We need our own 400 W AC servo motor. It's for the big packaging machine builder we already supply with drives: they want 60,000 a year, they review us every year, and another supplier's motor fits the same holes. So it has to drop onto their machines and cables as they are. Their face takes a 60 mm square flange, with a 50 h7 pilot 3 mm high and four M5 screws through 5.5 mm holes on a 70 mm circle. The shaft is plain, 14 h6, and stands out 30 mm. Behind the face we get 95 mm, and no more than 45 mm from the shaft's centre to the top of the sockets. Keep it under 1.4 kg.

Their amplifier gives 200 V three-phase, 2.4 A rated and 9.3 A peak. From that they expect 1.27 N m all day at 3000 rpm in 40 C air, 4.46 N m peak, and 6000 rpm at the top. The axes start and stop constantly, so rotor inertia should stay under 0.25 kg cm2. Belts pull on the shaft with up to 245 N, 25 mm out from the face, plus 74 N along it either way. Bearings should last 15,000 hours at rated speed under that pull. Position feedback is 24-bit incremental, over one data pair, on a 5 V supply.

The machines get hosed down: IP67 with the plugs in, though the shaft opening is exempt. Every motor must pass 1,500 V from winding to housing. Both plugs are theirs and go in from the same side. The power plug has six contacts in a row across the motor at 2.7 mm (earth, three phases, two spare for a brake). Its M2 screws sit 12.7 mm each side in line with the row, and 8.6 mm each side 7 mm nearer the flange. The encoder plug has six contacts at 2 mm, a shield contact at each end, and two M2 screws set diagonally, 9.8 by 13 mm apart. No brake in this one.

## Design

**What the numbers ask for**

1.27 N m at 3000 rpm is 1.27 × 314 = 399 W. The amplifier's 2.4 A sets the torque constant: at least 1.27 / 2.4 = 0.53 N m/A with the motor hot. The shaft load acts 25 mm ahead of the face, so the front bearing carries more than the 245 N. Length, inertia and current together fix the rotor. Wash-down and the 1,500 V test shape the housing and insulation.

**How fat a rotor**

For the same torque, a fatter rotor can be shorter, but its inertia rises with the square of its diameter.

- The magnets measure 29 mm across. They bring 0.09 kg cm2, the core 0.06, the end rings 0.03, and shaft and small parts 0.04: 0.22 in all.
- A 34 mm rotor would be 27% shorter, but reach about 0.29 and miss the limit.
- A 24 mm rotor would need a stack of 30.8 × (29/24)² = 45 mm, and the body would end 99.7 mm behind the face.

Ten neodymium magnets are bonded to a sintered core with ten flats. At 6000 rpm each pulls outward with 0.0052 kg × 0.013 m × 628² = 27 N. A wound aramid sleeve 0.15 mm thick holds them, at about 8 MPa. The running gap is 0.35 mm. The core is pressed on 0.008 to 0.034 mm tight, which I estimate carries 20 N m. Brass rings at its ends stop the magnets and are drilled for balance.

**Twelve teeth, wound one at a time**

A one-piece stator ring leaves slot mouths of 1.4 mm, too narrow for a winding needle of about 2 mm. I split the core into twelve stamped segments that join by tongue and groove. Each tooth is wound in the open, with 70 turns of 0.45 mm wire in six layers. Copper fills 70 × 0.159 / 23.3 = 48% of its half slot.

Four coils in series make a phase of 280 turns. With a winding factor of 0.933 and an estimated 1.08 T at the bore, the constant is 3/√2 × 280 × 0.933 × 1.08 × 0.030 × 0.0308 = 0.55 N m/A.

The sheets are 0.35 mm M270-35A, 88 to a stack, interlocked in the die. Moulded PBT-GF30 caps cover the tooth ends and PET film lines the slots. The cap skirts sit in narrower end sheets, so the path from wire to steel is 0.3 + 1.65 = 1.95 mm there, and 1.6 round the liner's edges.

**Getting the heat out**

Each phase has about 3.6 ohm when hot, so the copper loses 3 × 2.4² × 3.6 = 62 W, at 15 A/mm2. Air round the coils would hold that heat in. The stator is therefore potted in mineral-filled epoxy under vacuum, and the frame is shrunk straight onto the core. I estimate 120 C in the winding and 100 C at the frame.

The frame starts 0.08 mm tight. At 100 C about 0.03 is left, which still holds roughly 35 N m against the 4.46 peak. Bore and core need limits, not in the model yet: 0.01 mm of slack costs a third of that. A pin in the underside sets the stator's angle.

**A housing between four mounting screws**

The M5 heads need the corners, so the body is relieved round each one. That leaves 1.75 mm of frame beside a 56 mm core. A 58 mm core would leave 0.75.

The frame could be cast in one with the front bracket. Its core would then need draft, 37 × tan 2.5° = 1.6 mm a side, all to be bored away, and the boring would open pores in a wall that must keep water out. So the frame is a sawn 6063-T6 extrusion, and both brackets and the cover are A380 die castings, turned where they fit. At 60,000 a year the dies are justified. The four pieces weigh about 0.3 kg. In iron they would add 0.5 kg and break the mass limit.

Four M3 × 50 screws pull the brackets together through the frame. O-rings of 1 mm cord sit in 0.8 mm of room on each of the three spigots, a 20% squeeze.

**Shaft and bearings**

The bearing centres are 57.3 mm apart, with the load 28.5 mm ahead of the front one. The front bearing carries 245 × 85.8 / 57.3 = 367 N, the rear one 122 N.

| Front bearing | Rating | Life at 3000 rpm |
|---|---|---|
| 6902 | 4.3 kN | about 9,000 h |
| 6002 | 5.6 kN | about 19,700 h |

I take the 6002. A sintered ring clamps its outer race, so this bearing locates the rotor. The rear 6000 slides in its seat, pushed forward by a wave washer.

The C45 shaft is weakest in the relief groove ahead of the core, 13.6 mm across. Bending gives 25 MPa there. Between the bearings the shaft bends about 0.004 mm, little against the 0.35 mm gap.

**Reading 24 bits**

At the sensor radius of 12 mm one count is 4.5 nanometres, and a disc only 0.003 mm off centre gives an error of 52 arc seconds. One sensor would pass that on. Two opposite sensors cancel it, along with sideways play at the rear bearing. Reading by reflection keeps both on one board; a disc read through would need a light source on its other side.

The sensors read at 0.5 mm. Five turned lengths at ±0.05, the moulded support at ±0.1, and glass, chip and bearing add up to ±0.18 by root of squares. The support's height of 4.2 mm sets the gap.

**Connections without loose phase leads**

Soldered phase leads would need slack, folded away unseen as the motor closes. Instead a ring-shaped board joins the coils, and three tabs stand out of the resin. Forks under the power socket slide onto them as the rear bracket goes on. The earth blade stands 1.2 mm higher than the rest, so it mates first, and a short lead takes it to a screw on bare metal.

The power socket is sunk into the rear bracket and bedded in sealant. The encoder socket stands on a pad on the cover, over a moulded seal. Its six wires have a loop, so the cover can lie aside while they are plugged in.

**Assembly and service**

Wind the teeth, close the ring, pot it and shrink on the frame. Press the finished rotor into the front bracket, guide the stator over it, push on the rear bracket and fit the four screws. Hub, disc, board and cover follow from behind. Four cover screws give access to the encoder; the potted stator is replaced whole with its frame.

**Check against the brief**

- Flange, pilot, holes and shaft: met, 60 square, 50 h7 × 3, 5.5 on 70, 14 h6 × 30.
- Customer's plugs: both enter from above; contact rows and screws match; keys and blade sizes to be agreed, fit to be tested.
- Length behind the face: met, 85.5 of 95 mm.
- Height over the sockets: met, 39.6 of 45 mm.
- Mass: met, 1.2 of 1.4 kg.
- Inertia: met, 0.22 of 0.25 kg cm2.
- Rated torque: 2.4 × 0.55 = 1.32 N m, 4% over on an estimated field; constant and heating in 40 C air to be tested. At 100 C the body sheds only about 17 W, so ask how much heat their mounting face takes.
- Peak torque: 9.3 × 0.55 = 5.1 N m before saturation, which must take no more than 12%; to be calculated, then tested.
- 6000 rpm: to be tested. The motor's own voltage is 0.55 × 628 / √3 = 199 V, the whole supply, so the amplifier must weaken the field. The customer must say if it can; even 0.53 N m/A makes 192 V.
- Bearing life: narrowly missed. The 19,700 h counts the side pull alone; 74 N outward plus the wave washer's 33 N can bring it down to about 14,900 h. A 6002 rated 5.85 kN would give 17,000 and must be specified, with sealed-in grease tested to last as long near a 100 C frame.
- Radial load: met, 25 MPa at the shaft's weakest section, 75 with a notch factor of 3, against about 250 for C45 in fatigue.
- Axial load: outward, the shaft's collar takes it. Inward, only the front bearing's grip does, an estimated 215 N against 74; to be tested.
- 24-bit feedback: to be tested. With every length at its worst limit only about 0.03 mm of read gap is left, which an inward thrust can close. The support's height must be matched to each motor, and both signals are checked.
- 5 V and data pair: wired, but the board's circuits aren't in the model yet, and the data format is still to come from the customer.
- IP67: to be tested. The retainer's four threads run through the pilot and rely on locking patch to seal; if it leaks, they must become blind.
- 1,500 V: to be tested on every motor.
- 60,000 a year: the processes suit it; line capacity to be tested.

Other weak spots: the front balance ring grips on only about 1.1 mm, though collar and core shut it in; test that it can't turn. Gate scars on the power socket and board support must be trimmed flush, since those rims fit the rear bracket.

design.py (build123d, millimetres) builds the pieces and their assembly, and ends with product, the parts list, where each made piece names the folder of its shop programs. Its other words: bodies: what moves as one, the first standing still; joins: how the copies of a body hold; joints: a tree, each at 0 in the pose drawn; cables: drawn only; order: each copy with the way it comes from, and how far; show: about six seconds of the product at work; stands: false if it is held, hung or bolted down; mounted: what a wall, door or bench holds; carries: the load of its use; yearly: how many are made in a year; spec: the ratings, loads, sizes and flows of such a product; drives: what moves each axis; tools: tool points with their payload; tolerances: datums, sizes and fits that matter, by piece. Part 1 of 2:

FILE: design.py
"""AC servo motor, 400 W, 200 V, 60 mm flange, with a 24-bit encoder.

Round pieces are built along their own z, which points from the shaft's tip to the encoder, with y up.
A size that ends in _AT is measured back from the mounting face.
"""

from functools import cache
from math import cos, radians, sin, tan

from build123d import *


# Mounting face: the 60 mm servo flange, pilot 50 h7, holes for M5 on PCD 70, shaft 14 h6 x 30
SQUARE, FLANGE_T, FLANGE_R = 60, 6, 5.25
PILOT_D, PILOT_H = 50, 3
MOUNT_PCD, MOUNT_D = 70, 5.5
SHAFT_D, SHAFT_OUT = 14, 30
MOUTH_D, LIP_T = 27, 2

# Housing
FRAME_AT, REAR_AT, COVER_AT, END_AT = 11.5, 48.5, 68.5, 85.5
FRAME_L, REAR_L, COVER_L = REAR_AT - FRAME_AT, COVER_AT - REAR_AT, END_AT - COVER_AT
FLAT_W, RELIEF_R, RIDGE_R = 39, 5.25, 0.8
SCREW_PCD, SCREW_SKEW = 62, 13
TIE_ANGLE, COVER_ANGLE = 45 - SCREW_SKEW, 45 + SCREW_SKEW
POCKET_W, POCKET_DEPTH = 7.2, 4
NOTCH_R, COVER_SEAT = 3.5, 8
REBATE_W, REBATE_DEPTH, REBATE_TOP = 1.5, 1, 13.5
FLANGE_STEP = 0.15  # the seam behind the flange
DRAFT, CORE_DRAFT = 1.1, 2.5
STOCK, BLEND, LEAD_IN = 0.5, 1, 0.3
FIT, PRESS, SHRINK = 0.01, 0.03, 0.08  # tight: bearing or dowel, rotor core, stator (0.03 is left at 100 C)
PLAY, MOULD_PLAY = 0.02, 0.2  # loose: spigot or pilot, moulded piece
CLEARANCE = {1.6: 1.8, 2: 2.2, 2.5: 2.9, 3: 3.4}
PITCH = {1.6: 0.35, 2: 0.4, 2.5: 0.45, 3: 0.5}

# Spigots, O-rings and dowels
REGISTER_D, REAR_REGISTER_D, SPIGOT_L = 55, 56.5, 2.6
STRETCH = 0.04  # the frame's registers are bored this much under size; the core, shrunk in, opens them by 0.05
COVER_BORE_D, COVER_SPIGOT_L, COVER_PLAY, SUPPORT_D = 52, 3, 0.1, 47
CORD, GROOVE_W, GROOVE_DEPTH = 1, 1.3, 0.8
DOWEL_D, DOWEL_L, DOWEL_SLIP, DOWEL_DEPTH = 2.5, 6, 2.6, 4
DOWEL_SEAT = DOWEL_D - FIT
FRAME_DOWEL_ANGLE, COVER_DOWEL_ANGLE = COVER_ANGLE + 180, TIE_ANGLE + 270

# Bearings (bore, outside, width, inner ring's outside) and their seats
FRONT_BEARING, REAR_BEARING = (15, 32, 9, 20.4), (10, 26, 8, 15.1)  # 6002 and 6000
BALL_D = 4.76
JOURNAL_BAND = 0.005  # the most that the shaft is under size in the front bearing, whose grip alone takes an inward thrust
FRONT_BEARING_AT = LIP_T - PILOT_H
COLLAR_AT = FRONT_BEARING_AT + FRONT_BEARING[2]
RETAINER_PCD = 38
RETAINER_AT, RETAINER_T, RETAINER_BORE, RETAINER_D, RETAINER_SINK_D = 6.5, 2.5, 28, 48, 5.7
# The retainer stands clear of its bosses, by 0.13 with the narrowest ring (9 -0.12): its screws, at 0.25 N m, clamp the ring with 2 kN
RETAINER_GAP = 0.25
RETAINER_BOSS_AT = RETAINER_AT - RETAINER_GAP
RETAINER_RECESS = (FRONT_BEARING[1] + 0.2, COLLAR_AT - RETAINER_AT)
FRONT_ROOM_R, FRONT_FLOOR_AT, FRONT_BOSS_R = 25.8, 4, 19
REAR_ROOM_R, REAR_FLOOR, REAR_BOSS_R, REAR_BOSS_TOP, REAR_SEAT_END, REAR_HOLE_D = 26.1, 16.5, 16, 8, 17.5, 14
REAR_BORED_R, REAR_BORED_TO = 26.3, 5.2  # room for the stator's resin
WAVE_H, WAVE_T, WAVE_PRELOAD, WAVE_RADII = 1.2, 0.3, 0.8, (10.5, 12.8)
REAR_BEARING_AT = REAR_AT + REAR_SEAT_END - WAVE_H - REAR_BEARING[2]
CEILING, CEILING_FROM = 24.5, 6
EARTH_R, EARTH_ANGLE, EARTH_SEAT, EARTH_SPOT_D, LUG_T, LUG_L = 20.5, 0, 14, 8, 0.5, 9

# Stator: 12 teeth of 70 turns, four in series to a phase, in star; 0.55 N m/A when hot
TEETH, CORE_D, BORE_D, FIRST_TOOTH = 12, 56, 30, 30
SHEET, LAYERS, END_LAYERS = 0.35, 88, 5
STACK_L = SHEET * LAYERS  # the die stacks to this length within half a sheet; 0.8 is free behind it
STACK_AT = FRAME_AT + SPIGOT_L + 0.2
STACK_MID_AT = STACK_AT + STACK_L / 2
TOOTH_W, SHOE_W, SHOE_Y, YOKE_Y, SLOT_R = 5, 6.4, 16.2, 24.2, 0.35
TONGUE_AT_R, TONGUE_D, PEG_Y, PEG_HOLE_D = 26.5, 1.2, 22, 1.4
INTERLOCK_Y, INTERLOCK_D, INTERLOCK_H, INTERLOCK_PRESS = (18.5, 25.2), 1.2, 0.2, 0.02
KEY_D, KEY_L, KEY_AT, KEY_PLAY, KEYWAY_DEPTH = 1.5, 3, 40, 0.05, 1.1

# Insulation: the way from wire to steel is 2 mm over the skirts and 1.6 round the liner's edges, before the resin fills it
SADDLE_T, SKIRT_T, SKIRT_L, SKIRT_PLAY = 0.8, 0.8, SHEET * END_LAYERS - 0.1, 0.05
INNER_WALL, OUTER_WALL, LEAD_WALL = (0.8, 2.8), (9, 25.4, 3.5), (9, 25.8, 5.1)  # (thick, high) and (wide, radius, high)
FILM, LINER_LAP, LINER_WING, LINER_FOOT, LINER_FLAP, FLAP_GAP = 0.125, 0.3, 2, 1.65, 1.45, 0.03
SEPARATOR_RADII, SEPARATOR_L = (16.8, 24.9), STACK_L + 2 * OUTER_WALL[2]

# Winding and its connections
WIRE_D, WIRE_PITCH = 0.45, 0.513  # bare, and the most over grade 2 enamel (IEC 60317)
COIL_LAYERS = (15, 14, 14, 12, 9, 6)  # turns, from the tooth outward
COIL_END_X, COIL_END_Y, COIL_END_HOLE = 2, YOKE_Y + 0.25, 0.8
RING_BOARD_AT = STACK_AT + STACK_L + LEAD_WALL[2]
RING_BOARD_RADII, RING_BOARD_T = (16.9, 26), 1.6  # its rim centres it in the potting mould
RING_PEG_Y, RING_PEG_D, RING_PEG_H = 24.9, 1.2, 2.6
BLADE_T, TERMINAL_W, TERMINAL_SHOULDER, TERMINAL_TAIL, TERMINAL_HOLE = 0.6, 1.1, (1.6, 0.8), (0.9, 1.8), 1.1
RESIN_BORE_R, RESIN_FRONT_R, RESIN_REAR_R, RESIN_FROM_AT, RESIN_TO_AT, RESIN_DRAFT = BORE_D / 2 + PLAY, 25.45, 26.1, 9.25, 53.4, 0.5

# Rotor: 10 poles that overhang the stack, between two balance rings; 0.22 kg cm2
POLES, ROTOR_D, ROTOR_L, ROTOR_FLATS, BINDING_T = 10, 29, 35, 23, 0.15
MAGNET_W, MAGNET_L, MAGNET_CHAMFERS = 7.2, ROTOR_L - 0.2, (0.7, 0.5)
ROTOR_AT = STACK_MID_AT - ROTOR_L / 2
BALANCE_D, BALANCE_T, BALANCE_HOLE = 28.5, 2.5, (3, 1, 11)  # hole: (across, deep, radius), 0.8 g mm
BALANCE_AT, BALANCE_END_AT = ROTOR_AT - BALANCE_T, ROTOR_AT + ROTOR_L + BALANCE_T
COLLAR_D, ROTOR_SEAT_D, NECK_D, HUB_SEAT_D, HUB_PRESS = 19, 14, 13, 8, 0.015
BALANCE_PRESS = 0.05  # tighter than the core, since brass grows more than the shaft
BALANCE_BORE = ROTOR_SEAT_D + PRESS - BALANCE_PRESS
RELIEF_W, RELIEF_DEPTH = 1.1, 0.2
HUB_SEAT_AT, SHAFT_END_AT, SHAFT_THREAD = 65, 68.8, 8
STEP_AT, CENTRE_D, TIP_CHAMFER = -2, 2.5, 0.5

# Encoder
HUB_D, HUB_BORE_L, HUB_WEB, HUB_FLANGE_D, HUB_FLANGE_T, HUB_RECESS_D = 12, 3.5, 1.5, 20, 1.2, 6.4
DISC_D, DISC_BORE, DISC_T = 30, 10, 1
DISC_ROOM = 0.2  # round the hub's boss, to centre the disc by its track on the turning shaft
DISC_AT = SHAFT_END_AT + HUB_WEB
SENSOR_T, SENSOR_WINDOW_H = 0.8, 0.1
READ_GAP = 0.5  # from the disc's track to the sensors' windows; the board support's height sets it
TURNED_LIMIT, MOULDED_LIMIT = 0.05, 0.1  # plus or minus, on each length that adds up to the read gap
BOARD_AT = DISC_AT + DISC_T + READ_GAP + SENSOR_WINDOW_H + SENSOR_T
SUPPORT_H, SUPPORT_WALL, SUPPORT_BORE, SUPPORT_PCD, SUPPORT_ANGLE = BOARD_AT - COVER_AT, 1.5, 33, 39, 30
PEG_PCD, PEG_ANGLES, PEG_D = 40, (90, 210), 2
BOARD_D, BOARD_T, BOARD_HOLE_D = 45, 1.2, 7
SENSOR_SPOTS = [(0, -12), (0, 12)]  # opposite each other: their mean cancels what is left of run-out, and the rear bearing's play
HEADER_XY, HEADER, HEADER_PITCH = (-7.5, -6), (12.75, 6.1, 2), 1.5  # Molex Pico-Lock, 6 ways
PLUG_NOSE, PLUG_BACK, LATCH, LATCH_BARB = (8.8, 4.5, 1.2), 1.5, (0.5, 5.5), 0.3  # latch: (thick, its outside from the middle)
COVER_FLOOR = 4

# Power socket, sunk in the rear bracket's top
POWER_AT, WINDOW, WINDOW_R = 60.5, (7.5, 19), 1.5
PLUG_HOLES = [(at, side * y) for at, y in ((53.5, 8.6), (POWER_AT, 12.7)) for side in (1, -1)]
PLUG_THREAD, PLUG_SINK_D = 3, 3
LEDGE_Y, LEDGE_W = 25.8, 0.7
POWER_RIM, POWER_BELOW, POWER_WALL, POWER_FLOOR, GLUE_GAP = 2, 3.8, 0.9, 1.5, MOULD_PLAY / 2
POWER_PITCH, POWER_BLADE_W, POWER_TIP, EARTH_TIP = 2.7, 1.5, 2, 3.2
KEY_RIB = (0.8, 1)  # (high, wide): off centre in each socket's mouth, so that its plug goes in one way only
# Under the socket each phase blade ends in a fork, which slides onto its terminal as the rear bracket goes on.
# Each tine is bent by its nip, to 335 MPa, and presses with 5.7 N.
FORK_L, FORK_SPINE, FORK_BELOW, FORK_PLATE, FORK_NIP = 4.7, 1, 5.8, (0.7, 0.3), 0.04  # plate: in the cup's floor, and under it
TINE_ROOT, TINE_TIP, TINE_LEAD = (0.45, 1.2), (0.55, 0.85), 0.4  # inner and outer edge from the slot's middle
EARTH_TAIL_W, EARTH_EYE_D, BARRIER_T = 2.4, 1, 0.8
TERMINAL_Y = LEDGE_Y - FORK_BELOW

# Encoder socket, on the cover's pad
SOCKET_AT, SOCKET_Y = 76.3, -9.5
PAD, PAD_R, PAD_TOP = (15.2, 18.4), 2, 33.3
SOCKET, SOCKET_H, SOCKET_BASE, SOCKET_R = (14.2, 17.6), 6, 1.5, 2
SOCKET_FIX, SOCKET_NOTCH, SOCKET_MOUTH = (4.9, 6.5), (2.8, 4.3), (4, 16)
SIGNAL_PITCH, SIGNAL_T, SIGNAL_W, SIGNAL_TIP, SHIELD_W = 2, 0.4, 0.8, 5.2, 2.4
SIGNAL_TAIL, SOCKET_THREAD = 2.5, 4
PAD_WINDOW, SEAL_SEAT, SEAL_SEAT_DEPTH, SEAL_T, SEAL_W = (4.4, 15.2), (6.4, 17.2), 0.8, 1, 0.9
INSERT_D, INSERT_L, INSERT_FLANGE = 3, 4, (3.6, 0.3)
INSERT_WAIST = (2.5, 1)


def polar(r, angle):
    return r * cos(radians(angle)), r * sin(radians(angle))


def lean(height, angle):
    return height * tan(radians(angle))


def both_sides(right):
    """A symmetric outline from the corners of its right side."""
    return right + [(-x, y) for x, y in right[::-1]]


def drill_depth(d, thread):
    """A blind tapped hole is drilled two pitches deeper than its thread."""
    return thread + 2 * PITCH[d]


def revolved(points, blend=(), radius=BLEND):
    """A solid of revolution about z from (r, z) corners; those listed in blend are rounded."""
    with BuildPart() as solid:
        with BuildSketch(Plane.XZ) as section:
            Polygon(*points, align=None)
            if blend:
                fillet([section.vertices().sort_by_distance((*points[k], 0))[0] for k in blend], radius)
        revolve(axis=Axis.Z)
    return solid.part


def blind_hole(d, depth, thread=0, sink=0):
    """What a drill leaves from z = 0 down: plain, or tapped to d for the depth of its thread, with a countersunk mouth."""
    core = (d - PITCH[d]) / 2 if thread else d / 2
    mouth = [(sink / 2 + 1, 1), (d / 2, (d - sink) / 2)] if sink else [(d / 2, 1)]
    tapped = [(d / 2, -thread), (core, -thread)] if thread else []
    return revolved([(0, 1), *mouth, *tapped, (core, -depth), (0, -depth - lean(core, 20))])


def tapped_hole(d, thread, sink=0):
    return blind_hole(d, drill_depth(d, thread), thread, sink)


def dowel_hole(d):
    return blind_hole(d, DOWEL_DEPTH, sink=d + 2 * LEAD_IN)


def spigot(d, face, length, play=PLAY):
    """(r, z) corners from a joint face round its O-ring groove and spigot; a negative length points forward."""
    r, way = (d - play) / 2, 1 if length > 0 else -1
    root, land, end = d / 2 - GROOVE_DEPTH, face + way * GROOVE_W, face + length
    return [(root, face), (root, land), (r, land), (r, end - way * LEAD_IN), (r - LEAD_IN, end)]


@cache
def body_outline():
    """The square with its corners relieved for the mounting screws."""
    with BuildSketch() as outline:
        Rectangle(SQUARE, SQUARE)
        with GridLocations(FLAT_W + SQUARE, FLAT_W + SQUARE, 2, 2):
            RectangleRounded(SQUARE, SQUARE, RELIEF_R, mode=Mode.SUBTRACT)
        fillet(outline.vertices().filter_by(lambda v: max(abs(v.X), abs(v.Y)) > SQUARE / 2 - 0.01), RIDGE_R)
    return outline.sketch


def is_sharp(edge, solid):
    one, other = (face.normal_at(edge @ 0.5) for face in solid.faces() if edge in face.edges())
    return one.get_angle(other) > 20


def top_plane(at, y, height):
    """A plane on top of a piece, its x along the motor."""
    return Plane((y, height, at), x_dir=(0, 0, 1), z_dir=(0, 1, 0))


# ---------------------------------------------------------------- housing

# What the lathe leaves of each casting, as (r, z) corners
BEYOND = SQUARE * 0.75
FRONT_SEAT_R, REAR_SEAT_R = (FRONT_BEARING[1] - FIT) / 2, (REAR_BEARING[1] + FIT) / 2
FRONT_TURNED = [
    (MOUTH_D / 2, FRONT_BEARING_AT), (MOUTH_D / 2, LEAD_IN - PILOT_H), (MOUTH_D / 2 + LEAD_IN, -PILOT_H),
    (PILOT_D / 2 - LEAD_IN, -PILOT_H), (PILOT_D / 2, LEAD_IN - PILOT_H), (PILOT_D / 2, 0), (BEYOND, 0),
    (BEYOND, FRAME_AT), *spigot(REGISTER_D, FRAME_AT, SPIGOT_L), (FRONT_ROOM_R, FRAME_AT + SPIGOT_L), (FRONT_ROOM_R, RETAINER_BOSS_AT),
    (FRONT_SEAT_R + LEAD_IN, RETAINER_BOSS_AT), (FRONT_SEAT_R, RETAINER_BOSS_AT - LEAD_IN), (FRONT_SEAT_R, FRONT_BEARING_AT)]
REAR_TURNED = [
    (REAR_HOLE_D / 2, REAR_L), (REAR_HOLE_D / 2, REAR_SEAT_END), (REAR_SEAT_R, REAR_SEAT_END), (REAR_SEAT_R, REAR_BOSS_TOP + STOCK),
    (REAR_SEAT_R + STOCK + 1, REAR_BOSS_TOP - 1), (REAR_SEAT_R + STOCK + 1, REAR_BORED_TO), (REAR_BORED_R, REAR_BORED_TO),
    (REAR_BORED_R, -SPIGOT_L), *spigot(REAR_REGISTER_D, 0, -SPIGOT_L)[::-1], (BEYOND, 0),
    (BEYOND, REAR_L), *spigot(COVER_BORE_D, REAR_L, COVER_SPIGOT_L, COVER_PLAY), (SUPPORT_D / 2 + LEAD_IN, REAR_L + COVER_SPIGOT_L),
    (SUPPORT_D / 2, REAR_L + COVER_SPIGOT_L - LEAD_IN), (SUPPORT_D / 2, REAR_L)]
COVER_BORE_L = COVER_SPIGOT_L + STOCK
TIE_THREAD, COVER_THREAD = 6.5, 5.5


@cache
def tie_pockets():
    """The open pockets for the housing screws' heads."""
    with BuildPart() as pockets:
        with BuildSketch(Plane.XY.offset(POCKET_DEPTH)):
            with PolarLocations(0, 4), Locations(polar(SCREW_PCD / 2, TIE_ANGLE)), Locations((POCKET_W / 2, 0)):
                SlotCenterToCenter(POCKET_W, POCKET_W)
        extrude(amount=-POCKET_DEPTH - STOCK, taper=-CORE_DRAFT)
    return pockets.part


@cache
def front_casting():
    end, seat = FRAME_AT + SPIGOT_L + STOCK, FRONT_BEARING[1] / 2 - STOCK
    mouth, boss = MOUTH_D / 2 - STOCK, RETAINER_BOSS_AT + STOCK
    wall = FRONT_ROOM_R - STOCK / 2
    room = revolved([(0, FRONT_FLOOR_AT), (wall - lean(end - FRONT_FLOOR_AT, CORE_DRAFT), FRONT_FLOOR_AT), (wall, end), (0, end)], [1])
    bore = revolved([(0, -PILOT_H - STOCK), (mouth, -PILOT_H - STOCK), (mouth - lean(LIP_T + 2 * STOCK, 5), FRONT_BEARING_AT + STOCK),
                     (seat - lean(boss - FRONT_BEARING_AT, CORE_DRAFT), FRONT_BEARING_AT + STOCK), (seat, boss), (0, boss)], [3])
    with BuildPart() as casting:
        with BuildSketch(Plane.XY.offset(-STOCK)):
            RectangleRounded(SQUARE, SQUARE, FLANGE_R)
        extrude(amount=FLANGE_T + STOCK, taper=DRAFT)
        fillet(casting.edges().group_by(Axis.Z)[-1], RIDGE_R)
        with BuildSketch(Plane.XY.offset(-STOCK)):
            add(body_outline())
            Rectangle(SQUARE - 2 * FLANGE_STEP, SQUARE - 2 * FLANGE_STEP, mode=Mode.INTERSECT)
        extrude(amount=FRAME_AT + 2 * STOCK, taper=DRAFT)
        with BuildSketch(Plane.XY.offset(-STOCK)):
            Circle(PILOT_D / 2 + STOCK + lean(PILOT_H, CORE_DRAFT))
        extrude(amount=-PILOT_H, taper=CORE_DRAFT)
        with BuildSketch(Plane.XY.offset(FRAME_AT + STOCK)):
            Circle(REGISTER_D / 2 + STOCK)
        extrude(amount=SPIGOT_L, taper=CORE_DRAFT)
        add(room, mode=Mode.SUBTRACT)
        # bearing boss with the retainer's four screw bosses
        with BuildSketch(Plane.XY.offset(FRONT_FLOOR_AT)) as hub:
            Circle(FRONT_BOSS_R)
            with PolarLocations(RETAINER_PCD / 2, 4, 45):
                Circle(3.2)
            fillet(hub.vertices().filter_by(lambda v: abs(Vector(v.X, v.Y).length - FRONT_BOSS_R) < 0.01 and min(abs(v.X), abs(v.Y)) > 1), 2)
        extrude(amount=boss - FRONT_FLOOR_AT, taper=CORE_DRAFT)
        fillet(casting.faces().filter_by(Plane.XY).filter_by_position(Axis.Z, FRONT_FLOOR_AT - 0.1, FRONT_FLOOR_AT + 0.1)[0].inner_wires()[0].edges(), BLEND)
        add(bore, mode=Mode.SUBTRACT)
        add(tie_pockets(), mode=Mode.SUBTRACT)
    return casting.part


def make_front_bracket():
    casting, turned, dowel = front_casting(), revolved(FRONT_TURNED), dowel_hole(DOWEL_SLIP)
    with BuildPart() as bracket:
        add(casting)
        add(turned, mode=Mode.INTERSECT)
        with PolarLocations(MOUNT_PCD / 2, 4, 45):
            Hole(MOUNT_D / 2)
        with PolarLocations(SCREW_PCD / 2, 4, TIE_ANGLE):
            Hole(CLEARANCE[3] / 2)
        with PolarLocations(RETAINER_PCD / 2, 4, 45):
            Hole(2.5 / 2)
        with Locations((*polar(SCREW_PCD / 2, FRAME_DOWEL_ANGLE), FRAME_AT)):
            add(dowel, mode=Mode.SUBTRACT)
    return bracket.part


SHOULDER = STACK_AT - FRAME_AT
FRAME_BORE = [(REGISTER_D / 2 + LEAD_IN, 0), (REGISTER_D / 2, LEAD_IN), (REGISTER_D / 2, SHOULDER), (CORE_D / 2, SHOULDER),
              (CORE_D / 2, SHOULDER + STACK_L), (REAR_REGISTER_D / 2, SHOULDER + STACK_L + STOCK), (REAR_REGISTER_D / 2, FRAME_L - LEAD_IN),
              (REAR_REGISTER_D / 2 + LEAD_IN, FRAME_L)]


def make_frame():
    bore, dowel = revolved([(0, 0), *FRAME_BORE, (0, FRAME_L)]), dowel_hole(DOWEL_SEAT)
    with BuildPart() as frame:
        with BuildSketch():
            add(body_outline())
            with PolarLocations(SCREW_PCD / 2, 4, TIE_ANGLE):
                Circle(CLEARANCE[3] / 2, mode=Mode.SUBTRACT)
        extrude(amount=FRAME_L)
        add(bore, mode=Mode.SUBTRACT)
        spot = polar(SCREW_PCD / 2, FRAME_DOWEL_ANGLE)
        with Locations(Pos(*spot, 0) * Rot(X=180), Pos(*spot, FRAME_L)):
            add(dowel, mode=Mode.SUBTRACT)
        # for the pin that clocks the stator, bonded and sealed into the underside
        with Locations(Pos(0, -SQUARE / 2, KEY_AT - FRAME_AT) * Rot(X=90)):
            Hole((KEY_D + KEY_PLAY) / 2, KEY_L)
    return frame.part


@cache
def rear_casting():
    start, back, seat = -SPIGOT_L - STOCK, REAR_L + STOCK, REAR_SEAT_R - STOCK
    ring = [(SUPPORT_D / 2 - STOCK - lean(COVER_SPIGOT_L, 4), back), (COVER_BORE_D / 2 + STOCK, back),
            (COVER_BORE_D / 2 + STOCK - lean(COVER_SPIGOT_L, CORE_DRAFT), back + COVER_SPIGOT_L), (SUPPORT_D / 2 - STOCK, back + COVER_SPIGOT_L)]
    ring = revolved(ring)
    room = revolved([(0, start), (REAR_ROOM_R, start), (REAR_ROOM_R - lean(REAR_FLOOR - start, CORE_DRAFT), REAR_FLOOR),
                     (REAR_BOSS_R + lean(REAR_FLOOR - REAR_BOSS_TOP, CORE_DRAFT), REAR_FLOOR), (REAR_BOSS_R, REAR_BOSS_TOP), (seat, REAR_BOSS_TOP),
                     (seat - lean(REAR_SEAT_END - REAR_BOSS_TOP, CORE_DRAFT), REAR_SEAT_END - STOCK), (REAR_HOLE_D / 2 - STOCK, REAR_SEAT_END - STOCK),
                     (REAR_HOLE_D / 2 - STOCK - lean(back - REAR_SEAT_END, 5), back), (0, back)], [2, 3, 6])
    between = (REAR_BOSS_R + REAR_ROOM_R) / 2
    with BuildPart() as casting:
        with BuildSketch(Plane.XY.offset(-STOCK)):
            add(body_outline())
        extrude(amount=REAR_L + 2 * STOCK, taper=DRAFT)
        with BuildSketch(Plane.XY.offset(-STOCK)):
            Circle(REAR_REGISTER_D / 2 + STOCK)
        extrude(amount=-SPIGOT_L, taper=CORE_DRAFT)
        add(ring)
        add(room, mode=Mode.SUBTRACT)
        # flat ceiling under the power socket
        with BuildSketch(Plane.XY.offset(REAR_FLOOR + 1)):
            with Locations((0, CEILING - lean(REAR_FLOOR - CEILING_FROM, CORE_DRAFT) / 2)):
                Rectangle(WINDOW[1], 3.5, align=(Align.CENTER, Align.MIN))
        extrude(amount=CEILING_FROM - REAR_FLOOR - 1, taper=CORE_DRAFT)
        # four ribs and the earth screw's seat
        with BuildSketch(Plane.XY.offset(REAR_FLOOR + 1)):
            with PolarLocations(between, 4, 45):
                Rectangle(REAR_ROOM_R - REAR_BOSS_R + 2, 2.8)
            with PolarLocations(between, 1, EARTH_ANGLE):
                Rectangle(REAR_ROOM_R - REAR_BOSS_R + 2, EARTH_SPOT_D - 1)
        extrude(amount=EARTH_SEAT - STOCK - REAR_FLOOR - 1, taper=2 * CORE_DRAFT)
    return casting.part


def make_rear_bracket():
    casting, turned = rear_casting(), revolved(REAR_TURNED)
    tie, cover, plug = tapped_hole(3, TIE_THREAD), tapped_hole(2.5, COVER_THREAD), tapped_hole(2, PLUG_THREAD, PLUG_SINK_D)
    slip, dowel = dowel_hole(DOWEL_SLIP), dowel_hole(DOWEL_SEAT)
    with BuildPart() as bracket:
        add(casting)
        add(turned, mode=Mode.INTERSECT)
        with PolarLocations(SCREW_PCD / 2, 4, TIE_ANGLE):
            add(tie, rotation=(180, 0, 0), mode=Mode.SUBTRACT)
        with PolarLocations(SCREW_PCD / 2, 1, FRAME_DOWEL_ANGLE):
            add(slip, rotation=(180, 0, 0), mode=Mode.SUBTRACT)
        with Locations((0, 0, REAR_L)):
            with PolarLocations(SCREW_PCD / 2, 4, COVER_ANGLE):
                add(cover, mode=Mode.SUBTRACT)
            with PolarLocations(SCREW_PCD / 2, 1, COVER_DOWEL_ANGLE):
                add(dowel, mode=Mode.SUBTRACT)
            with PolarLocations(SUPPORT_PCD / 2, 3, SUPPORT_ANGLE):
                Hole(2 / 2, REAR_L - REAR_FLOOR + 1)
            with PolarLocations(PEG_PCD / 2, 1, PEG_ANGLES[0]):
                Hole(PEG_D / 2, REAR_L - REAR_FLOOR + 1)
        with Locations((*polar(EARTH_R, EARTH_ANGLE), EARTH_SEAT)):
            Cylinder(EARTH_SPOT_D / 2, 1, align=(Align.CENTER, Align.CENTER, Align.MAX), mode=Mode.SUBTRACT)
            Hole(3 / 2, REAR_L - EARTH_SEAT + 1)
        # the power socket's window, its ledge, and the plug's four threads
        with BuildSketch(top_plane(POWER_AT - REAR_AT, 0, LEDGE_Y)):
            RectangleRounded(*WINDOW, WINDOW_R)
        extrude(amount=SQUARE / 2 - LEDGE_Y, mode=Mode.SUBTRACT)
        with BuildSketch(top_plane(POWER_AT - REAR_AT, 0, LEDGE_Y)):
            RectangleRounded(*(size - 2 * LEDGE_W for size in WINDOW), WINDOW_R)
        extrude(amount=-POWER_BELOW - STOCK, mode=Mode.SUBTRACT)
        with Locations(*[top_plane(at - REAR_AT, y, rear_top(at)) for at, y in PLUG_HOLES]):
            add(plug, mode=Mode.SUBTRACT)
    return bracket.part


def rear_top(at):
    """Height of the rear bracket's drafted top."""
    return SQUARE / 2 - lean(at - REAR_AT + STOCK, DRAFT)


PAD_FOOT = SQUARE / 2 - 1


@cache
def pad_core():
    """The cored way for the harness through the socket's pad."""
    with BuildPart() as core:
        with BuildSketch(top_plane(SOCKET_AT - COVER_AT, SOCKET_Y, PAD_TOP + STOCK)):
            RectangleRounded(*PAD_WINDOW, WINDOW_R)
        extrude(amount=-PAD_TOP / 2, taper=1.5)
    return core.part


@cache
def cover_room():
    mouth, floor = COVER_BORE_D / 2 - STOCK, COVER_L - COVER_FLOOR
    return revolved([(0, -STOCK), (mouth, -STOCK), (mouth - lean(floor + STOCK, CORE_DRAFT), floor), (0, floor)], [2], 1.5 * BLEND)


@cache
def cover_casting():
    room, core = cover_room(), pad_core()
    x, y = polar(SCREW_PCD / 2, COVER_ANGLE)
    with BuildPart() as casting:
        with BuildSketch(Plane.XY.offset(-STOCK)):
            add(body_outline())
        extrude(amount=COVER_L + STOCK, taper=DRAFT)
        # a notch for each screw's head
        with BuildSketch(Plane.XY.offset(COVER_SEAT)):
            with PolarLocations(0, 4), Locations((x - NOTCH_R, y - NOTCH_R)):
                RectangleRounded(SQUARE / 2, SQUARE / 2, NOTCH_R, align=Align.MIN)
        extrude(amount=COVER_L, taper=-DRAFT, mode=Mode.SUBTRACT)
        ridges = casting.edges().filter_by(lambda e: abs(e.center().Z - (COVER_SEAT + COVER_L) / 2) < 0.1 and is_sharp(e, casting.part))
        fillet(ridges, RIDGE_R)
        fillet(casting.edges().group_by(Axis.Z)[-1], RIDGE_R / 2)
        with BuildSketch(top_plane(SOCKET_AT - COVER_AT, SOCKET_Y, PAD_FOOT)):
            RectangleRounded(*PAD, PAD_R)
        extrude(amount=PAD_TOP + STOCK - PAD_FOOT, taper=2 * DRAFT)
        add(room, mode=Mode.SUBTRACT)
        add(core, mode=Mode.SUBTRACT)
    return casting.part


COVER_BORE = [(BEYOND, 0), (COVER_BORE_D / 2 + LEAD_IN, 0), (COVER_BORE_D / 2, LEAD_IN), (COVER_BORE_D / 2, COVER_BORE_L), (0, COVER_BORE_L)]


def make_encoder_cover():
    casting, bore = cover_casting(), revolved([(0, -1), (BEYOND, -1), *COVER_BORE])
    slip, fixing = dowel_hole(DOWEL_SLIP), tapped_hole(1.6, SOCKET_THREAD)
    pad = top_plane(SOCKET_AT - COVER_AT, SOCKET_Y, PAD_TOP)
    with BuildPart() as cover:
        add(casting)
        add(bore, mode=Mode.SUBTRACT)
        with PolarLocations(SCREW_PCD / 2, 4, COVER_ANGLE):
            Hole(CLEARANCE[2.5] / 2)
        with PolarLocations(SCREW_PCD / 2, 1, COVER_DOWEL_ANGLE):
            add(slip, rotation=(180, 0, 0), mode=Mode.SUBTRACT)
        # the groove at the joint, on the label's side
        with BuildSketch():
            with Locations((REBATE_DEPTH - SQUARE / 2, REBATE_TOP)):
                RectangleRounded(SQUARE, SQUARE, 1.5, align=Align.MAX)
        extrude(amount=REBATE_W, mode=Mode.SUBTRACT)
        split(bisect_by=pad, keep=Keep.BOTTOM)
        with BuildSketch(pad):
            RectangleRounded(*SEAL_SEAT, WINDOW_R)
        extrude(amount=-SEAL_SEAT_DEPTH, mode=Mode.SUBTRACT)
        with Locations(pad), Locations(*SOCKET_SCREWS):
            add(fixing, mode=Mode.SUBTRACT)
    return cover.part


def make_bearing_retainer():
    recess, depth = RETAINER_RECESS
    with BuildPart() as retainer:
        Cylinder(RETAINER_D / 2, RETAINER_T, align=(Align.CENTER, Align.CENTER, Align.MIN))
        Hole(RETAINER_BORE / 2)
        Cylinder(recess / 2, depth, align=(Align.CENTER, Align.CENTER, Align.MIN), mode=Mode.SUBTRACT)
        chamfer(retainer.faces().sort_by(Axis.Z)[0].inner_wires()[0].edges(), LEAD_IN)
        with Locations((0, 0, RETAINER_T)), PolarLocations(RETAINER_PCD / 2, 4, 45):
            CounterSinkHole(CLEARANCE[2.5] / 2, RETAINER_SINK_D / 2, counter_sink_angle=90)
    return retainer.part


# ---------------------------------------------------------------- stator

HALF_PITCH = 180 / TEETH


@cache
def segment_outline(end=False):
    """One tooth with its share of the yoke, pointing along y: a tongue on one edge, a groove in the other, and a keyway in its back.
    An end sheet has no shoe, and stands back from the slot to make room for the insulator's skirt."""
    reach, back = CORE_D, (SKIRT_T + SKIRT_PLAY) * end
    with BuildSketch() as outline:
        Circle((CORE_D + SHRINK) / 2)
        Circle(BORE_D / 2, mode=Mode.SUBTRACT)
        Polygon((0, 0), (lean(reach, HALF_PITCH), reach), (-lean(reach, HALF_PITCH), reach), align=None, mode=Mode.INTERSECT)
        with GridLocations(TOOTH_W + reach, 0, 2, 1), Locations((0, YOKE_Y)):
            RectangleRounded(reach, YOKE_Y - SHOE_Y, SLOT_R, align=(Align.CENTER, Align.MAX), mode=Mode.SUBTRACT)
        if end:
            relief = (OUTER_WALL[0] - TOOTH_W) / 2 + back + SKIRT_PLAY
            with GridLocations(TOOTH_W - 2 * back + relief, 0, 2, 1), Locations((0, YOKE_Y + back)):
                RectangleRounded(relief, YOKE_Y, SLOT_R, align=(Align.CENTER, Align.MAX), mode=Mode.SUBTRACT)
        with GridLocations(SHOE_W + reach, 0, 2, 1):
            Rectangle(reach, SHOE_Y + YOKE_Y, mode=Mode.SUBTRACT)
        with Locations(polar(TONGUE_AT_R, 90 + HALF_PITCH)):
            Circle(TONGUE_D / 2 - PLAY)
        with Locations(polar(TONGUE_AT_R, 90 - HALF_PITCH)):
            Circle(TONGUE_D / 2, mode=Mode.SUBTRACT)
        with Locations((0, CORE_D / 2)):
            Rectangle(KEY_D + KEY_PLAY, 2 * KEYWAY_DEPTH, mode=Mode.SUBTRACT)
    return outline.sketch


def stator_sheet(end=False, parting=False):
    """Two half-sheared interlocks, a peg above a pit, press into the next sheet; the last of a stack has holes there instead."""
    outline, spots = segment_outline(end), [(0, y) for y in INTERLOCK_Y]
    with BuildPart() as sheet:
        with BuildSketch():
            add(outline)
            if end:
                with Locations((0, PEG_Y)):
                    Circle(PEG_HOLE_D / 2, mode=Mode.SUBTRACT)
        extrude(amount=SHEET)
        with BuildSketch(), Locations(*spots):
            Circle(INTERLOCK_D / 2)
        extrude(amount=SHEET if parting else INTERLOCK_H, mode=Mode.SUBTRACT)
        if not parting:
            with BuildSketch(Plane.XY.offset(SHEET)), Locations(*spots):
                Circle((INTERLOCK_D + INTERLOCK_PRESS) / 2)
            extrude(amount=INTERLOCK_H)
    return sheet.part


def make_lamination():
    return stator_sheet()


def make_end_lamination():
    return stator_sheet(end=True)


def make_parting_lamination():
    return stator_sheet(end=True, parting=True)


def tooth_cap(wall):
    """Sits on a tooth's end: a saddle for the wire between two guide walls, a skirt down each side of the end sheets, and a peg."""
    (width, radius, height), inner = wall, SHOE_Y - INNER_WALL[0]
    with BuildPart() as cap:
        with BuildSketch():
            with Locations((0, (SHOE_Y + YOKE_Y) / 2)):
                Rectangle(TOOTH_W, YOKE_Y - SHOE_Y + INNER_WALL[0])
        extrude(amount=SADDLE_T)
        fillet(cap.edges().filter_by(Axis.Y).group_by(Axis.Z)[-1], SADDLE_T - LINER_LAP - FILM)
        with BuildSketch():
            with Locations((0, SHOE_Y)):
                Rectangle(SHOE_W, INNER_WALL[0], align=(Align.CENTER, Align.MAX))
        extrude(amount=INNER_WALL[1])
        with BuildSketch():
            Circle(radius)
            with Locations((0, YOKE_Y)):
                Rectangle(width, radius, align=(Align.CENTER, Align.MIN), mode=Mode.INTERSECT)
        extrude(amount=height, taper=0.6)
        with BuildSketch() as skirts:
            side, top = TOOTH_W / 2, YOKE_Y + SKIRT_T
            Polygon((side - SKIRT_T, inner), (SHOE_W / 2, inner), (SHOE_W / 2, SHOE_Y), (side, SHOE_Y), (side, YOKE_Y), (width / 2, YOKE_Y), (width / 2, top),
                    (side - SKIRT_T, top), align=None)
            fillet(skirts.vertices().group_by(Axis.Y)[-1], SLOT_R)
            mirror(about=Plane.YZ)
        extrude(amount=-SKIRT_L)
        with Locations((0, PEG_Y)):
            Cylinder(PEG_HOLE_D / 2 - SKIRT_PLAY, SKIRT_L, align=(Align.CENTER, Align.CENTER, Align.MAX))
    return cap.part


@cache
def make_insulator():
    return tooth_cap(OUTER_WALL)


@cache
def make_lead_insulator():
    """The rear one. The winder presses start and finish into two grooves, which grip the enamel and stand both ends up for the
    connection board; a peg pilots the board before they reach it."""
    cap, height = tooth_cap(LEAD_WALL), LEAD_WALL[2]
    with BuildPart() as insulator:
        add(cap)
        with BuildSketch(Plane.XY.offset(SADDLE_T)), Locations((0, YOKE_Y)), GridLocations(2 * COIL_END_X, 0, 2, 1):
            SlotCenterToCenter(2 * (COIL_END_Y - YOKE_Y), WIRE_D, rotation=90)
        extrude(amount=height, mode=Mode.SUBTRACT)
        with Locations((0, RING_PEG_Y, height)):
            Cylinder(RING_PEG_D / 2, RING_PEG_H, align=(Align.CENTER, Align.CENTER, Align.MIN))
        chamfer(insulator.edges().group_by(Axis.Z)[-1], LEAD_IN)
    return insulator.part


@cache
def liner_path():
    """The middle of the film, with its back on x = 0 about y = 0: a foot on the shoe, the back, a leg under the yoke and its flap."""
    middle, low, high = (SHOE_Y + YOKE_Y) / 2, SHOE_Y + FILM / 2, YOKE_Y - FILM / 2
    flap = [(lean(y, HALF_PITCH) - (FLAP_GAP + FILM) / cos(radians(HALF_PITCH)) - TOOTH_W / 2, y - middle) for y in (high, YOKE_Y - LINER_FLAP)]
    with BuildLine() as path:
        FilletPolyline((LINER_FOOT, low - middle), (FILM / 2, low - middle), (FILM / 2, high - middle), *flap, radius=SLOT_R - FILM / 2)
    return path.wire()


@cache
def make_slot_liner():
    """Film on a tooth's flank, whose flap is turned down over the wound coil. It passes the stack at both ends; its back is notched there for the wire."""
    path = liner_path()
    with BuildPart() as liner:
        with BuildSketch():
            trace(path.edges(), FILM)
        extrude(amount=STACK_L / 2 + LINER_WING, both=True)
        with Locations(*[(0, 0, side * (STACK_L / 2 + LINER_LAP + LINER_WING / 2)) for side in (1, -1)]):
            Box(2 * SLOT_R, YOKE_Y, LINER_WING, mode=Mode.SUBTRACT)
    return liner.part


@cache
def make_phase_separator():
    """A strip of film between two coils of different phases, along x from the axis."""
    inner, outer = SEPARATOR_RADII
    with BuildPart() as separator:
        with Locations((inner, 0)):
            Box(outer - inner, FILM, SEPARATOR_L, align=(Align.MIN, Align.CENTER, Align.CENTER))
    return separator.part


def coil_steps():
    """(wide, thick) of the nested layers of wire, which step up toward the yoke."""
    rows = [turns + layer % 2 / 2 for layer, turns in enumerate(COIL_LAYERS)]
    return [(count * WIRE_PITCH, WIRE_PITCH * (1 + layer * sin(radians(60)))) for layer, count in enumerate(rows) if count > max(rows[layer + 1:], default=0)]


@cache
def make_coil():
    """The coil about the stack's middle, with both ends standing to the rear in the lead insulator's grooves."""
    width, saddle, corner = TOOTH_W + 2 * FILM, STACK_L / 2 + SADDLE_T, SADDLE_T - LINER_LAP
    with BuildPart() as coil:
        for wide, thick in coil_steps():
            with BuildSketch(Plane.XZ.offset(FILM - YOKE_Y)):
                RectangleRounded(width + 2 * thick, 2 * (saddle + thick), corner + thick)
                RectangleRounded(width, 2 * saddle, corner, mode=Mode.SUBTRACT)
            extrude(amount=wide)
        ends = coil.faces().filter_by(Plane.XZ).sort_by(Axis.Y)
        chamfer(ends[0].edges() + ends[-1].edges(), WIRE_D / 3)
        with BuildSketch(Plane.XY.offset(saddle + WIRE_D)), Locations((0, COIL_END_Y - WIRE_D)), GridLocations(2 * COIL_END_X, 0, 2, 1):
            SlotCenterToCenter(2 * WIRE_D, WIRE_D, rotation=90)
        extrude(amount=WIRE_D)
        with BuildSketch(Plane.XY.offset(saddle + 2 * WIRE_D)), Locations((0, COIL_END_Y)), GridLocations(2 * COIL_END_X, 0, 2, 1):
            Circle(WIRE_D / 2)
        extrude(amount=RING_BOARD_AT + RING_BOARD_T + LEAD_IN - STACK_MID_AT - saddle - 2 * WIRE_D)
    return coil.part


TOOTH_ANGLES = [FIRST_TOOTH + 2 * HALF_PITCH * k for k in range(TEETH)]
TOOTH_TURNS = [Rot(Z=angle - 90) for angle in TOOTH_ANGLES]
REAR_END, FRONT_END = (Rot(Y=turn) * Pos(Z=STACK_L / 2) for turn in (0, 180))
LINER_PLACES = [Rot(Y=turn) * Pos(TOOTH_W / 2, (SHOE_Y + YOKE_Y) / 2) for turn in (0, 180)]
SEPARATOR_TURNS = [Rot(Z=angle + HALF_PITCH) for angle in TOOTH_ANGLES[1::2]]
COIL_ENDS = [[tuple((turn * Pos(side * COIL_END_X, COIL_END_Y)).position)[:2] for side in (1, -1)] for turn in TOOTH_TURNS]
BLADE_WAYS = [POWER_PITCH * (2.5 - k) for k in range(6)]  # across the power socket: earth, W, V, U, and two spare for a brake
TERMINAL_SPOTS = [(x, TERMINAL_Y) for x in BLADE_WAYS[1:4]]
TERMINAL_PLACES = [Pos(*spot, RING_BOARD_T) * Rot(X=90) for spot in TERMINAL_SPOTS]


@cache
def ring_board_outline():
    """A ring with a notch in its rim for each lead insulator's peg."""
    with BuildSketch() as outline:
        Circle(RING_BOARD_RADII[1])
        Circle(RING_BOARD_RADII[0], mode=Mode.SUBTRACT)
        with PolarLocations(RING_PEG_Y + RING_PEG_D, TEETH, FIRST_TOOTH):
            SlotCenterToCenter(2 * RING_PEG_D, RING_PEG_D + MOULD_PLAY / 2, mode=Mode.SUBTRACT)
    return outline.sketch


def make_connection_board():
    outline = ring_board_outline()
    with BuildPart() as board:
        with BuildSketch():
            add(outline)
            with Locations(*[end for ends in COIL_ENDS for end in ends]):
                Circle(COIL_END_HOLE / 2, mode=Mode.SUBTRACT)
            with Locations(*TERMINAL_SPOTS):
                Circle(TERMINAL_HOLE / 2, mode=Mode.SUBTRACT)
        extrude(amount=RING_BOARD_T)
    return board.part


def pointed(width, tip):
    """The right side of a flat contact's tip."""
    point = min(width / 4, 0.4)
    return [(width / 2, tip - 1.5 * point), (width / 2 - point, tip)]


def keyed_outline(width, tip, tail, key_from, key_to, key):
    """A flat contact along y with a wider key that the moulding locks in; tail is (wide, long)."""
    return both_sides([(tail[0] / 2, -tail[1]), (tail[0] / 2, key_from), (key / 2, key_from), (key / 2, key_to), (width / 2, key_to), *pointed(width, tip)])


def fork_outline():
    """A power blade along y: its tip, the plate that the cup's floor holds, and a fork of two tapered tines that opens toward -x."""
    back, root, nip = FORK_L / 2, FORK_L / 2 - FORK_SPINE, BLADE_T / 2 - FORK_NIP
    above, below = FORK_PLATE[0] - POWER_BELOW, -FORK_PLATE[1] - POWER_BELOW
    tine = [(root, TINE_ROOT[1]), (-back, TINE_TIP[1]), (-back, TINE_TIP[0]), (TINE_LEAD - back, nip), (root, TINE_ROOT[0])]
    fork = tine + [(x, -y) for x, y in tine[::-1]] + [(back, -TINE_ROOT[1])]
    blade = both_sides([(back, above), (POWER_BLADE_W / 2, above), *pointed(POWER_BLADE_W, POWER_TIP)])
    return blade + [(-back, below), (root, below)] + [(x, y - FORK_BELOW) for x, y in fork]


TERMINAL_OUTLINE = keyed_outline(TERMINAL_W, POWER_AT - RING_BOARD_AT - RING_BOARD_T, TERMINAL_TAIL, 0, TERMINAL_SHOULDER[1], TERMINAL_SHOULDER[0])
POWER_BLADE_OUTLINE = fork_outline()
EARTH_BLADE_OUTLINE = keyed_outline(POWER_BLADE_W, EARTH_TIP, (EARTH_TAIL_W, FORK_BELOW + EARTH_TAIL_W / 2), -FORK_PLATE[1] - POWER_BELOW,
                                    FORK_PLATE[0] - POWER_BELOW, FORK_L)
SIGNAL_BLADE_OUTLINE, SHIELD_BLADE_OUTLINE = (keyed_outline(width, tip, (width, SIGNAL_TAIL), 0.4, SOCKET_BASE - 0.4, width + 0.8)
                                              for width, tip in ((SIGNAL_W, SIGNAL_TIP), (SHIELD_W, SOCKET_H)))


def stamped(outline, thickness):
    with BuildPart() as blade:
        with BuildSketch():
            Polygon(*outline, align=None)
        extrude(amount=thickness / 2, both=True)
    return blade.part


@cache
def make_phase_terminal():
    """A tab that stands out of the resin: three of them are the stator's plug."""
    return stamped(TERMINAL_OUTLINE, BLADE_T)


@cache
def resin_room():
    """What the potting mould and its two mandrels enclose, about the stack's middle."""
    front, rear, half = RESIN_FROM_AT - STACK_MID_AT, RESIN_TO_AT - STACK_MID_AT, STACK_L / 2
    rim, board, top = RING_BOARD_RADII[1], RING_BOARD_AT - STACK_MID_AT, RING_BOARD_AT + RING_BOARD_T - STACK_MID_AT
    return revolved([(RESIN_BORE_R, 0), (RESIN_BORE_R - lean(front, RESIN_DRAFT), front), (RESIN_FRONT_R + lean(front + half, RESIN_DRAFT), front),
                     (RESIN_FRONT_R, -half), (RESIN_REAR_R, half), (rim, board), (rim, top), (rim - lean(rear - top, RESIN_DRAFT), rear),
                     (RESIN_BORE_R + lean(rear, RESIN_DRAFT), rear)])

@cache
def wound_stator():
    """The stator as it stands in the potting mould, as one body: the fine gaps in it, which the resin fills too, are left out."""
    room, terminal, separator = resin_room(), make_phase_terminal(), make_phase_separator()
    board = RING_BOARD_AT - STACK_MID_AT
    with BuildPart() as stator:
        # the insulators' outer walls, and the pegs on the rear ones
        with BuildSketch():
            Circle(CORE_D / 2)
            RegularPolygon(YOKE_Y, TEETH, major_radius=False, rotation=HALF_PITCH, mode=Mode.SUBTRACT)
        extrude(amount=-STACK_L / 2 - OUTER_WALL[2])
        with BuildSketch(), Locations(*TOOTH_TURNS), Locations((0, YOKE_Y)):
            Rectangle(LEAD_WALL[0], CORE_D / 2 - YOKE_Y, align=(Align.CENTER, Align.MIN))
        extrude(amount=board)
        with BuildSketch(Plane.XY.offset(board)), PolarLocations(RING_PEG_Y, TEETH, FIRST_TOOTH):
            Circle(RING_PEG_D / 2)
        extrude(amount=RING_PEG_H)
        add(room, mode=Mode.INTERSECT)
        # yoke and lined slots, the coils' ends, and the shoes with the insulators' inner walls
        with BuildSketch():
            Circle((CORE_D + SHRINK) / 2)
            RegularPolygon(SHOE_Y, TEETH, major_radius=False, rotation=HALF_PITCH, mode=Mode.SUBTRACT)
        extrude(amount=STACK_L / 2, both=True)
        for step, (wide, thick) in enumerate(size for size in coil_steps() if SADDLE_T + size[1] > LINER_WING):
            with BuildSketch():
                RegularPolygon(YOKE_Y, TEETH, major_radius=False, rotation=HALF_PITCH)
                RegularPolygon(YOKE_Y - FILM - wide if step else SHOE_Y, TEETH, major_radius=False, rotation=HALF_PITCH, mode=Mode.SUBTRACT)
            extrude(amount=STACK_L / 2 + SADDLE_T + thick, both=True)
        with BuildSketch():
            with Locations(*TOOTH_TURNS), Locations((0, SHOE_Y)):
                Rectangle(SHOE_W, SHOE_Y - BORE_D / 2 + 1, align=(Align.CENTER, Align.MAX))
            Circle(BORE_D / 2, mode=Mode.SUBTRACT)
        extrude(amount=STACK_L / 2 + INNER_WALL[1], both=True)
        with Locations(*SEPARATOR_TURNS):
            add(separator)
        with BuildSketch(Plane.XY.offset(board)):
            Circle(RING_BOARD_RADII[1])
            Circle(RING_BOARD_RADII[0], mode=Mode.SUBTRACT)
        extrude(amount=RING_BOARD_T)
        with BuildSketch(Plane.XY.offset(board + RING_BOARD_T)), Locations(*[end for ends in COIL_ENDS for end in ends]):
            Circle(COIL_END_HOLE / 2)
        extrude(amount=LEAD_IN)
        with Locations((0, 0, board)), Locations(*TERMINAL_PLACES):
            add(terminal)
    return stator.part


def make_encapsulation():
    """A cap of resin over the coils' ends at the front, one over their ends and the board at the rear, and a bar in each slot's mouth."""
    room, stator = resin_room(), wound_stator()
    with BuildPart() as resin:
        add(room)
        add(stator, mode=Mode.SUBTRACT)
    return resin.part


# ---------------------------------------------------------------- rotor

# The shaft's steps from tip to tail: (diameter, from, to, ground)
SHAFT_STEPS = [(SHAFT_D, -SHAFT_OUT, STEP_AT, True), (FRONT_BEARING[0] + FIT, STEP_AT, COLLAR_AT, True), (COLLAR_D, COLLAR_AT, BALANCE_AT, False),
               (ROTOR_SEAT_D + PRESS, BALANCE_AT, BALANCE_END_AT, True), (NECK_D, BALANCE_END_AT, REAR_BEARING_AT, False),
               (REAR_BEARING[0] + FIT, REAR_BEARING_AT, HUB_SEAT_AT, True), (HUB_SEAT_D + HUB_PRESS, HUB_SEAT_AT, SHAFT_END_AT, True)]
SHAFT_RELIEFS = [(FRONT_BEARING[0], COLLAR_AT - RELIEF_W), (ROTOR_SEAT_D, BALANCE_AT), (REAR_BEARING[0], REAR_BEARING_AT)]


def shaft_profile(stock=0):
    """(r, z) corners along the shaft: each step has a lead-in, and a low step is all lead-in; stock is left on what is ground."""
    radii = [0, *[d / 2 + stock * ground for d, _, _, ground in SHAFT_STEPS], 0]
    corners = []
    for before, after, z in zip(radii, radii[1:], [-SHAFT_OUT, *[step[2] for step in SHAFT_STEPS]]):
        low, high = sorted((before, after))
        edge = TIP_CHAMFER + stock if z == -SHAFT_OUT else high - low if high - low < 0.7 else LEAD_IN + stock
        step = [(low, z)] * (0 < low < high - edge - 0.01) + [(high - edge, z), (high, z + (edge if after > before else -edge))]
        corners += step if after > before else step[::-1]
    return corners


def make_shaft():
    blank = revolved([(0, -SHAFT_OUT + lean(CENTRE_D / 2, 60)), (CENTRE_D / 2, -SHAFT_OUT), *shaft_profile(), (0, SHAFT_END_AT)])
    thread = tapped_hole(3, SHAFT_THREAD, 3.6)
    with BuildPart() as shaft:
        add(blank)
        for d, at in SHAFT_RELIEFS:
            with BuildSketch(Plane.XY.offset(at)):
                Circle(d / 2 + STOCK)
                Circle(d / 2 - RELIEF_DEPTH, mode=Mode.SUBTRACT)
            extrude(amount=RELIEF_W, mode=Mode.SUBTRACT)
        with Locations((0, 0, SHAFT_END_AT)):
            add(thread, mode=Mode.SUBTRACT)
    return shaft.part


def rotor_outline():
    """Ten flats, and a bead on each corner; two beads centre a magnet by its chamfers."""
    half_flat = lean(ROTOR_FLATS / 2, 180 / POLES)
    with BuildSketch() as outline:
        RegularPolygon(ROTOR_FLATS / 2, POLES, major_radius=False, rotation=180 / POLES)
        with PolarLocations(0, POLES), Locations((ROTOR_FLATS / 2, half_flat)):
            Circle((half_flat - MAGNET_W / 2 + MAGNET_CHAMFERS[0]) * sin(radians(45)) - PLAY)
    return outline.sketch


def make_rotor_core():
    with BuildPart() as core:
        extrude(rotor_outline(), amount=ROTOR_L)
        Hole(ROTOR_SEAT_D / 2)
        chamfer(core.edges().filter_by(GeomType.CIRCLE).filter_by(lambda e: e.is_closed), LEAD_IN)
    return core.part


def make_magnet():
    with BuildPart() as magnet:
        with BuildSketch() as section:
            Circle(ROTOR_D / 2)
            with Locations((ROTOR_FLATS / 2, 0)):
                Rectangle(ROTOR_D, MAGNET_W, align=(Align.MIN, Align.CENTER), mode=Mode.INTERSECT)
            foot, shoulder = section.vertices().group_by(Axis.X)[:2]
            chamfer(foot, MAGNET_CHAMFERS[0])
            chamfer([section.vertices().sort_by_distance(corner)[0] for corner in shoulder], MAGNET_CHAMFERS[1])
        extrude(amount=MAGNET_L)
    return magnet.part


def make_balance_ring():
    """Stops the magnets' ends, and is drilled on the balancing machine, to G2.5: 0.5 g mm in each plane."""
    across, deep, radius = BALANCE_HOLE
    hole = blind_hole(across, deep)
    with BuildPart() as balance:
        Cylinder(BALANCE_D / 2, BALANCE_T, align=(Align.CENTER, Align.CENTER, Align.MIN))
        Hole(BALANCE_BORE / 2)
        chamfer(balance.edges().filter_by(GeomType.CIRCLE).group_by(SortBy.RADIUS)[0], LEAD_IN)
        with Locations((radius, 0, BALANCE_T)):
            add(hole, mode=Mode.SUBTRACT)
    return balance.part


def ring(bore, outside, height):
    with BuildPart() as part:
        with BuildSketch():
            Circle(outside / 2)
            Circle(bore / 2, mode=Mode.SUBTRACT)
        extrude(amount=height)
    return part.part


def make_magnet_binding():
    return ring(ROTOR_D, ROTOR_D + 2 * BINDING_T, MAGNET_L)


def ball_track(bore, outside, width, play=0):
    with BuildPart() as track:
        with Locations((0, 0, width / 2)):
            Torus((bore + outside) / 4, BALL_D / 2 + play)
    return track.part


def make_inner_ring(bore, outside, width, land):
    blank, track = ring(bore, land, width), ball_track(bore, outside, width, PLAY)
    with BuildPart() as inner:
        add(blank)
        add(track, mode=Mode.SUBTRACT)
    return inner.part


def make_outer_ring(bore, outside, width, land):
    """The outer ring with its balls and both seals."""
    r, rim, inside, edge = outside / 2, outside / 2 - 2, land / 2 + 0.3, LEAD_IN
    front = [(inside, edge), (rim, edge), (rim, 0), (r - edge, 0), (r, edge)]
    blank, balls = revolved(front + [(x, width - z) for x, z in front[::-1]]), ball_track(bore, outside, width)
    with BuildPart() as outer:
        add([blank, balls])
    return outer.part


def make_wave_washer():
    """Three waves, drawn at their free height; squeezed into their room they press with 33 N."""
    (inner, outer), rise, waves, steps = WAVE_RADII, (WAVE_H + WAVE_PRELOAD - WAVE_T) / 2, 3, 6
    with BuildPart() as washer:
        for half in range(2 * waves):
            for step in range(steps + 1):
                angle = 180 / waves * (half + step / steps)
                with BuildSketch(Plane.XZ.rotated((0, 0, angle))):
                    with Locations(((inner + outer) / 2, WAVE_H / 2 + rise * cos(radians(waves * angle)))):
                        Rectangle(outer - inner, WAVE_T)
            loft()
    return washer.part


# ---------------------------------------------------------------- encoder

HUB_FACE, HUB_BOSS_R = HUB_BORE_L + HUB_WEB, DISC_BORE / 2 - DISC_ROOM
HUB_OUTSIDE = [(HUB_D / 2 - LEAD_IN, 0), (HUB_D / 2, LEAD_IN), (HUB_D / 2, HUB_FACE - HUB_FLANGE_T), (HUB_FLANGE_D / 2, HUB_FACE - HUB_FLANGE_T),
               (HUB_FLANGE_D / 2, HUB_FACE), (HUB_BOSS_R, HUB_FACE), (HUB_BOSS_R, HUB_FACE + DISC_T - LEAD_IN), (HUB_BOSS_R - LEAD_IN, HUB_FACE + DISC_T)]
HUB_INSIDE = [(HUB_RECESS_D / 2, HUB_FACE + DISC_T), (HUB_RECESS_D / 2, HUB_FACE), (CLEARANCE[3] / 2, HUB_FACE), (CLEARANCE[3] / 2, HUB_BORE_L),
              (HUB_SEAT_D / 2, HUB_BORE_L), (HUB_SEAT_D / 2, LEAD_IN), (HUB_SEAT_D / 2 + LEAD_IN, 0)]


def make_encoder_hub():
    return revolved(HUB_OUTSIDE + HUB_INSIDE)


def make_code_disc():
    return ring(DISC_BORE, DISC_D, DISC_T)


def make_board_support():
    """A dust wall round the disc, on a flange that centres in the rear bracket's spigot."""
    inner, rim, peg = SUPPORT_BORE / 2, (SUPPORT_D - MOULD_PLAY) / 2, (PEG_D - MOULD_PLAY) / 2
    wall = revolved([(inner, 0), (rim - LEAD_IN, 0), (rim, LEAD_IN), (rim, SUPPORT_WALL), (inner + SUPPORT_WALL + 0.1, SUPPORT_WALL),
                     (inner + SUPPORT_WALL, SUPPORT_H), (inner + 0.1, SUPPORT_H)], [4], SUPPORT_WALL / 2)
    with BuildPart() as support:
        add(wall)
        with BuildSketch(Plane.XY.offset(SUPPORT_WALL / 2)):
            with PolarLocations(SUPPORT_PCD / 2, 3, SUPPORT_ANGLE):
                Circle(2.5)
            with Locations(*[Rot(Z=angle) * Pos(PEG_PCD / 2 - 0.8, 0) for angle in PEG_ANGLES]):
                SlotOverall(4.4, PEG_D + 0.3)
        extrude(amount=SUPPORT_H - SUPPORT_WALL / 2, taper=1)
        with BuildSketch():
            with PolarLocations(SUPPORT_PCD / 2, 3, SUPPORT_ANGLE):
                Circle((CLEARANCE[2] + MOULD_PLAY) / 2)
        extrude(amount=SUPPORT_H, taper=-0.6, mode=Mode.SUBTRACT)
        with Locations(*[(*polar(PEG_PCD / 2, angle), SUPPORT_H) for angle in PEG_ANGLES]):
            Cone(peg, peg - 0.1, BOARD_T + 0.3, align=(Align.CENTER, Align.CENTER, Align.MIN))
        with Locations(polar(PEG_PCD / 2, PEG_ANGLES[0])):
            Cone(peg - 0.1, peg, 2, align=(Align.CENTER, Align.CENTER, Align.MAX))
    return support.part
